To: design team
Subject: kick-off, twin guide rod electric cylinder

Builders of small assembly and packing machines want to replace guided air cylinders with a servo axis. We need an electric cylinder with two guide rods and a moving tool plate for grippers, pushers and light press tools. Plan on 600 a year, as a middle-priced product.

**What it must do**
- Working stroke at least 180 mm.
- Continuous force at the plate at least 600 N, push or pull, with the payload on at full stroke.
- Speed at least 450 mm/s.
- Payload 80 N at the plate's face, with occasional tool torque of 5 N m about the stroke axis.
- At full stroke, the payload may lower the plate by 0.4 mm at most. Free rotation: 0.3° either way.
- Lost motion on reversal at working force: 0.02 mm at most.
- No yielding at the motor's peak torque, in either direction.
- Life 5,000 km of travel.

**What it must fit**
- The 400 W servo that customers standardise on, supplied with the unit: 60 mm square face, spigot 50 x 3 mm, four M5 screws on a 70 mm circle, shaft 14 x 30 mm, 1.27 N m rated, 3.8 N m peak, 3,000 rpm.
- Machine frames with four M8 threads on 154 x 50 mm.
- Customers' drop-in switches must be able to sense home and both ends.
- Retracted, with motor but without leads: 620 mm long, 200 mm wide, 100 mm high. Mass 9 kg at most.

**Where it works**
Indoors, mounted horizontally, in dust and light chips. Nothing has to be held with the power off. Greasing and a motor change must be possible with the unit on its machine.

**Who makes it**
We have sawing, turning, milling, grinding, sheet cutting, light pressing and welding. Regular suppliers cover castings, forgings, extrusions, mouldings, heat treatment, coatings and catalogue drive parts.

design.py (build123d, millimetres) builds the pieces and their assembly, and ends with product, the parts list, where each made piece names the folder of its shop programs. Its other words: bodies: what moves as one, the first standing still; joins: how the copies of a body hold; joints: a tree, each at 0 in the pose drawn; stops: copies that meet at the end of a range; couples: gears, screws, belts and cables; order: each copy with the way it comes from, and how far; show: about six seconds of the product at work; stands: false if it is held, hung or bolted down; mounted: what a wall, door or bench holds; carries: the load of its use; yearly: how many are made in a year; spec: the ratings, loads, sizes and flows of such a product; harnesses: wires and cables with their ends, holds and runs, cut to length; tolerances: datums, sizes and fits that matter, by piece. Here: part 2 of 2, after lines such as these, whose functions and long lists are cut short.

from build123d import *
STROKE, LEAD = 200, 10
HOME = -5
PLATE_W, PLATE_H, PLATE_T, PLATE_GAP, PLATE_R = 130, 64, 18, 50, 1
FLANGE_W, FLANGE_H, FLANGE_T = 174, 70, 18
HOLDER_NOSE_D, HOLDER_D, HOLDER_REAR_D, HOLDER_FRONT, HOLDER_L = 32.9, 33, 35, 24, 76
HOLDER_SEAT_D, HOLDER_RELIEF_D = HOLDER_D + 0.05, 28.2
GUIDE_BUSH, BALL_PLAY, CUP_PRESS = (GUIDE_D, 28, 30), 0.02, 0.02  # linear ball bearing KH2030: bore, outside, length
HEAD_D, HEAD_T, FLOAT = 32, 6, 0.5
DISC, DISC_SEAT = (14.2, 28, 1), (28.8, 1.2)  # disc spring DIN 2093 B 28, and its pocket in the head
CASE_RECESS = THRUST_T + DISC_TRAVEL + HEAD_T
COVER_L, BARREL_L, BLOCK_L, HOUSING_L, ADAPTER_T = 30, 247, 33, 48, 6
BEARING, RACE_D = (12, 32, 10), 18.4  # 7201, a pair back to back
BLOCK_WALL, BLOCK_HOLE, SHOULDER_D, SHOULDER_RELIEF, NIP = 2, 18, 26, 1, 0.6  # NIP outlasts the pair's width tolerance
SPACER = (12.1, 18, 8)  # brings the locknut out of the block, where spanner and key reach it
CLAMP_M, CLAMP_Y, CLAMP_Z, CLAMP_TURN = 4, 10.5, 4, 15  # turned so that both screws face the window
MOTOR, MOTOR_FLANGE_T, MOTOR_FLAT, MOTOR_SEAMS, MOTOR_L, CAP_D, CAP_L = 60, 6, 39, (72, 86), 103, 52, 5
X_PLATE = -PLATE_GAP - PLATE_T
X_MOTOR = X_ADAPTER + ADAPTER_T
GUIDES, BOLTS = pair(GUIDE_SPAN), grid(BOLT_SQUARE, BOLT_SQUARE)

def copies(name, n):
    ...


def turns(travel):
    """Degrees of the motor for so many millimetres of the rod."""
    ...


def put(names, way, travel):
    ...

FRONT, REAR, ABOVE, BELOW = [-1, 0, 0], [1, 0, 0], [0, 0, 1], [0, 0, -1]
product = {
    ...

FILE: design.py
    "order": [
        {"put": ["Bearing block-1"]},
        put("Rear bumper-1", FRONT, 10),
        *[put([f"Bearing outer ring-{i}", f"Bearing inner ring-{i}"], REAR, 40) for i in (1, 2)],
        put("Retainer-1", REAR, 20), put(copies("Retainer screw, thread lock", 4), REAR, 30),
        {"group": "piston", "steps": [
            {"put": ["Piston-1"]}, put("Wear band-1", FRONT, 40), put("Wear band-2", REAR, 20),
            put("Key-1", ABOVE, 10), put("Key screw, thread lock-1", ABOVE, 20),
            put("Key-2", BELOW, 10), put("Key screw, thread lock-2", BELOW, 20),
            put("Magnet ring-1", FRONT, 40)]},
        {"group": "screw", "steps": [
            {"put": ["Ball screw-1", "Ball nut-1"]}, put("Grease nipple-1", [0, 1, 0], 10),
            put("@piston", FRONT, 280), put(copies("Piston screw, thread lock", 6), REAR, 80),
            put(["Tip bearing outer ring-1", "Tip bearing inner ring-1"], FRONT, 20), put("Tip clip-1", [0, -1, 0], 20),
            put("Tip sleeve-1", FRONT, 20)]},
        put("@screw", FRONT, 70), put("Spacer-1", REAR, 40), put("Locknut, thread lock-1", REAR, 30), put("Locknut set screw-1", ABOVE, 10),
        # the rod is tightened by its end's hexagon against the nut's flats, before the keys are in their keyways
        {"group": "rod", "steps": [{"put": ["Hollow rod-1"]}, put("Rod end-1", FRONT, 20)]},
        put("@rod", FRONT, 240), put("Set screw, thread lock-1", ABOVE, 20),
        put("Barrel-1", FRONT, 350), put(copies("Block screw", 4), REAR, 60), put("Breather-1", [0, 1, 0], 10),
        {"group": "cover", "steps": [
            {"put": ["Front cover-1"]}, put("Rod bush-1", REAR, 50), put("Front bumper-1", REAR, 40), put("Rod wiper-1", FRONT, 10)]},
        put("@cover", FRONT, 110),
        {"group": "flange", "steps": [
            {"put": ["Flange-1"]}, put(copies("Bush housing", 2), REAR, 50), put(copies("Guide bush", 2), FRONT, 40),
            put(copies("Guide bush", 4)[2:], REAR, 40)]},  # pressed flush
        put("@flange", FRONT, 110), put(copies("Flange screw", 4), FRONT, 70),
        put("Jam nut-1", FRONT, 40), put("Joint case-1", FRONT, 20), put("Joint stud-1", FRONT, 30),
        put("Disc spring-1", FRONT, 10), put("Thrust plate-1", FRONT, 10),
        put(copies("Guide rod", 2), FRONT, 280), put("Tool plate-1", FRONT, 10),
        put(copies("Guide screw", 2) + copies("Joint screw", 2), FRONT, 40),  # tightened with the rod at home, where all three rods line up
        put(["Front hub-1", "Spider-1", "Rear hub-1"], REAR, 20), put("Coupling housing-1", REAR, 50), put(copies("Housing screw", 4), REAR, 60),
        put("Motor adapter-1", REAR, 10), put(copies("Adapter screw", 4), REAR, 20),
        put(["Servo motor-1", "Motor shaft-1"], REAR, 40), put(copies("Motor screw", 4), REAR, 140),
        put(copies("Clamp screw", 2), list(Vector(ABOVE).rotate(Axis.X, CLAMP_TURN)), 50),  # both through the window
        put("Window pane-1", ABOVE, 10), put(copies("Pane screw", 2), ABOVE, 20),
    ],
    "show": [{"move": {"motor": turns(HOME + STROKE)}, "seconds": 3}, {"move": {"motor": turns(HOME)}, "seconds": 3}],
    "stands": False,
    "mounted": ["Flange-1"],
    "carries": [{"on": ["Tool plate-1"], "newtons": 700, "way": REAR}, {"on": ["Tool plate-1"], "newtons": 100}],  # thrust, payload
    "spec": {
        "mates": [["Motor adapter-1", "servo 60 input"], ["Piston-1", "nut housing 16"],
                  ["Bearing block-1", "housing seat 7201"], ["Flange-1", "ISO mounting 50"],
                  ["Ball screw-1", "screw end 12"], ["Rod end-1", "rod thread M16x1.5"]],
        "work": [{"drive": "motor", "by": "motor", "out": "stroke", "travel": STROKE, "newtons": 700, "rated": 1270}],
        "loads": [*[{"on": "Tool plate-1", "newtons": 2150, "way": way} for way in (REAR, FRONT)],  # peak push and pull
                  {"joint": "motor", "newton_metres": 3.8}],
        "volts": 220, "watts": 400, "rpm": 3000, "size": [X_MOTOR + MOTOR_L + CAP_L - X_PLATE, FLANGE_W, None], "grams": 8000,
    },
    "tolerances": {
        "Flange": {"features": [{"at": [*g, FLANGE_T / 2], "size": "H6", "position": 0.03} for g in GUIDES]},
        "Bush housing": {"features": [{"at": [HOLDER_SEAT_D / 2, 0, HOLDER_FRONT + FLANGE_T / 2], "size": "js6"},
                                      {"at": [GUIDE_BUSH[1] / 2, 0, HOLDER_L / 2], "size": [-0.015, 0.006]}]},  # K7
        "Tool plate": {"features": [{"at": [*g, PLATE_T - 1], "position": 0.05} for g in GUIDES]},
        "Bearing block": {"features": [{"at": [0, 0, z], "size": "H7"} for z in (BLOCK_WALL + BEARING[2], BLOCK_L - 1)]},
        "Joint case": {"features": [{"at": [HEAD_D / 2 - 1, 0, CASE_RECESS], "place": 0.02}]},
        "Joint stud": {"features": [{"at": [HEAD_D / 2 - 1, 0, HEAD_T], "place": 0.02}, {"at": [DISC[1] / 2 - 1, 0, DISC_SEAT[1]], "place": 0.02}]},
        "Spacer": {"features": [{"at": [SPACER[1] / 2 - 1, 0, SPACER[2]], "place": 0.005}]},
    },
}
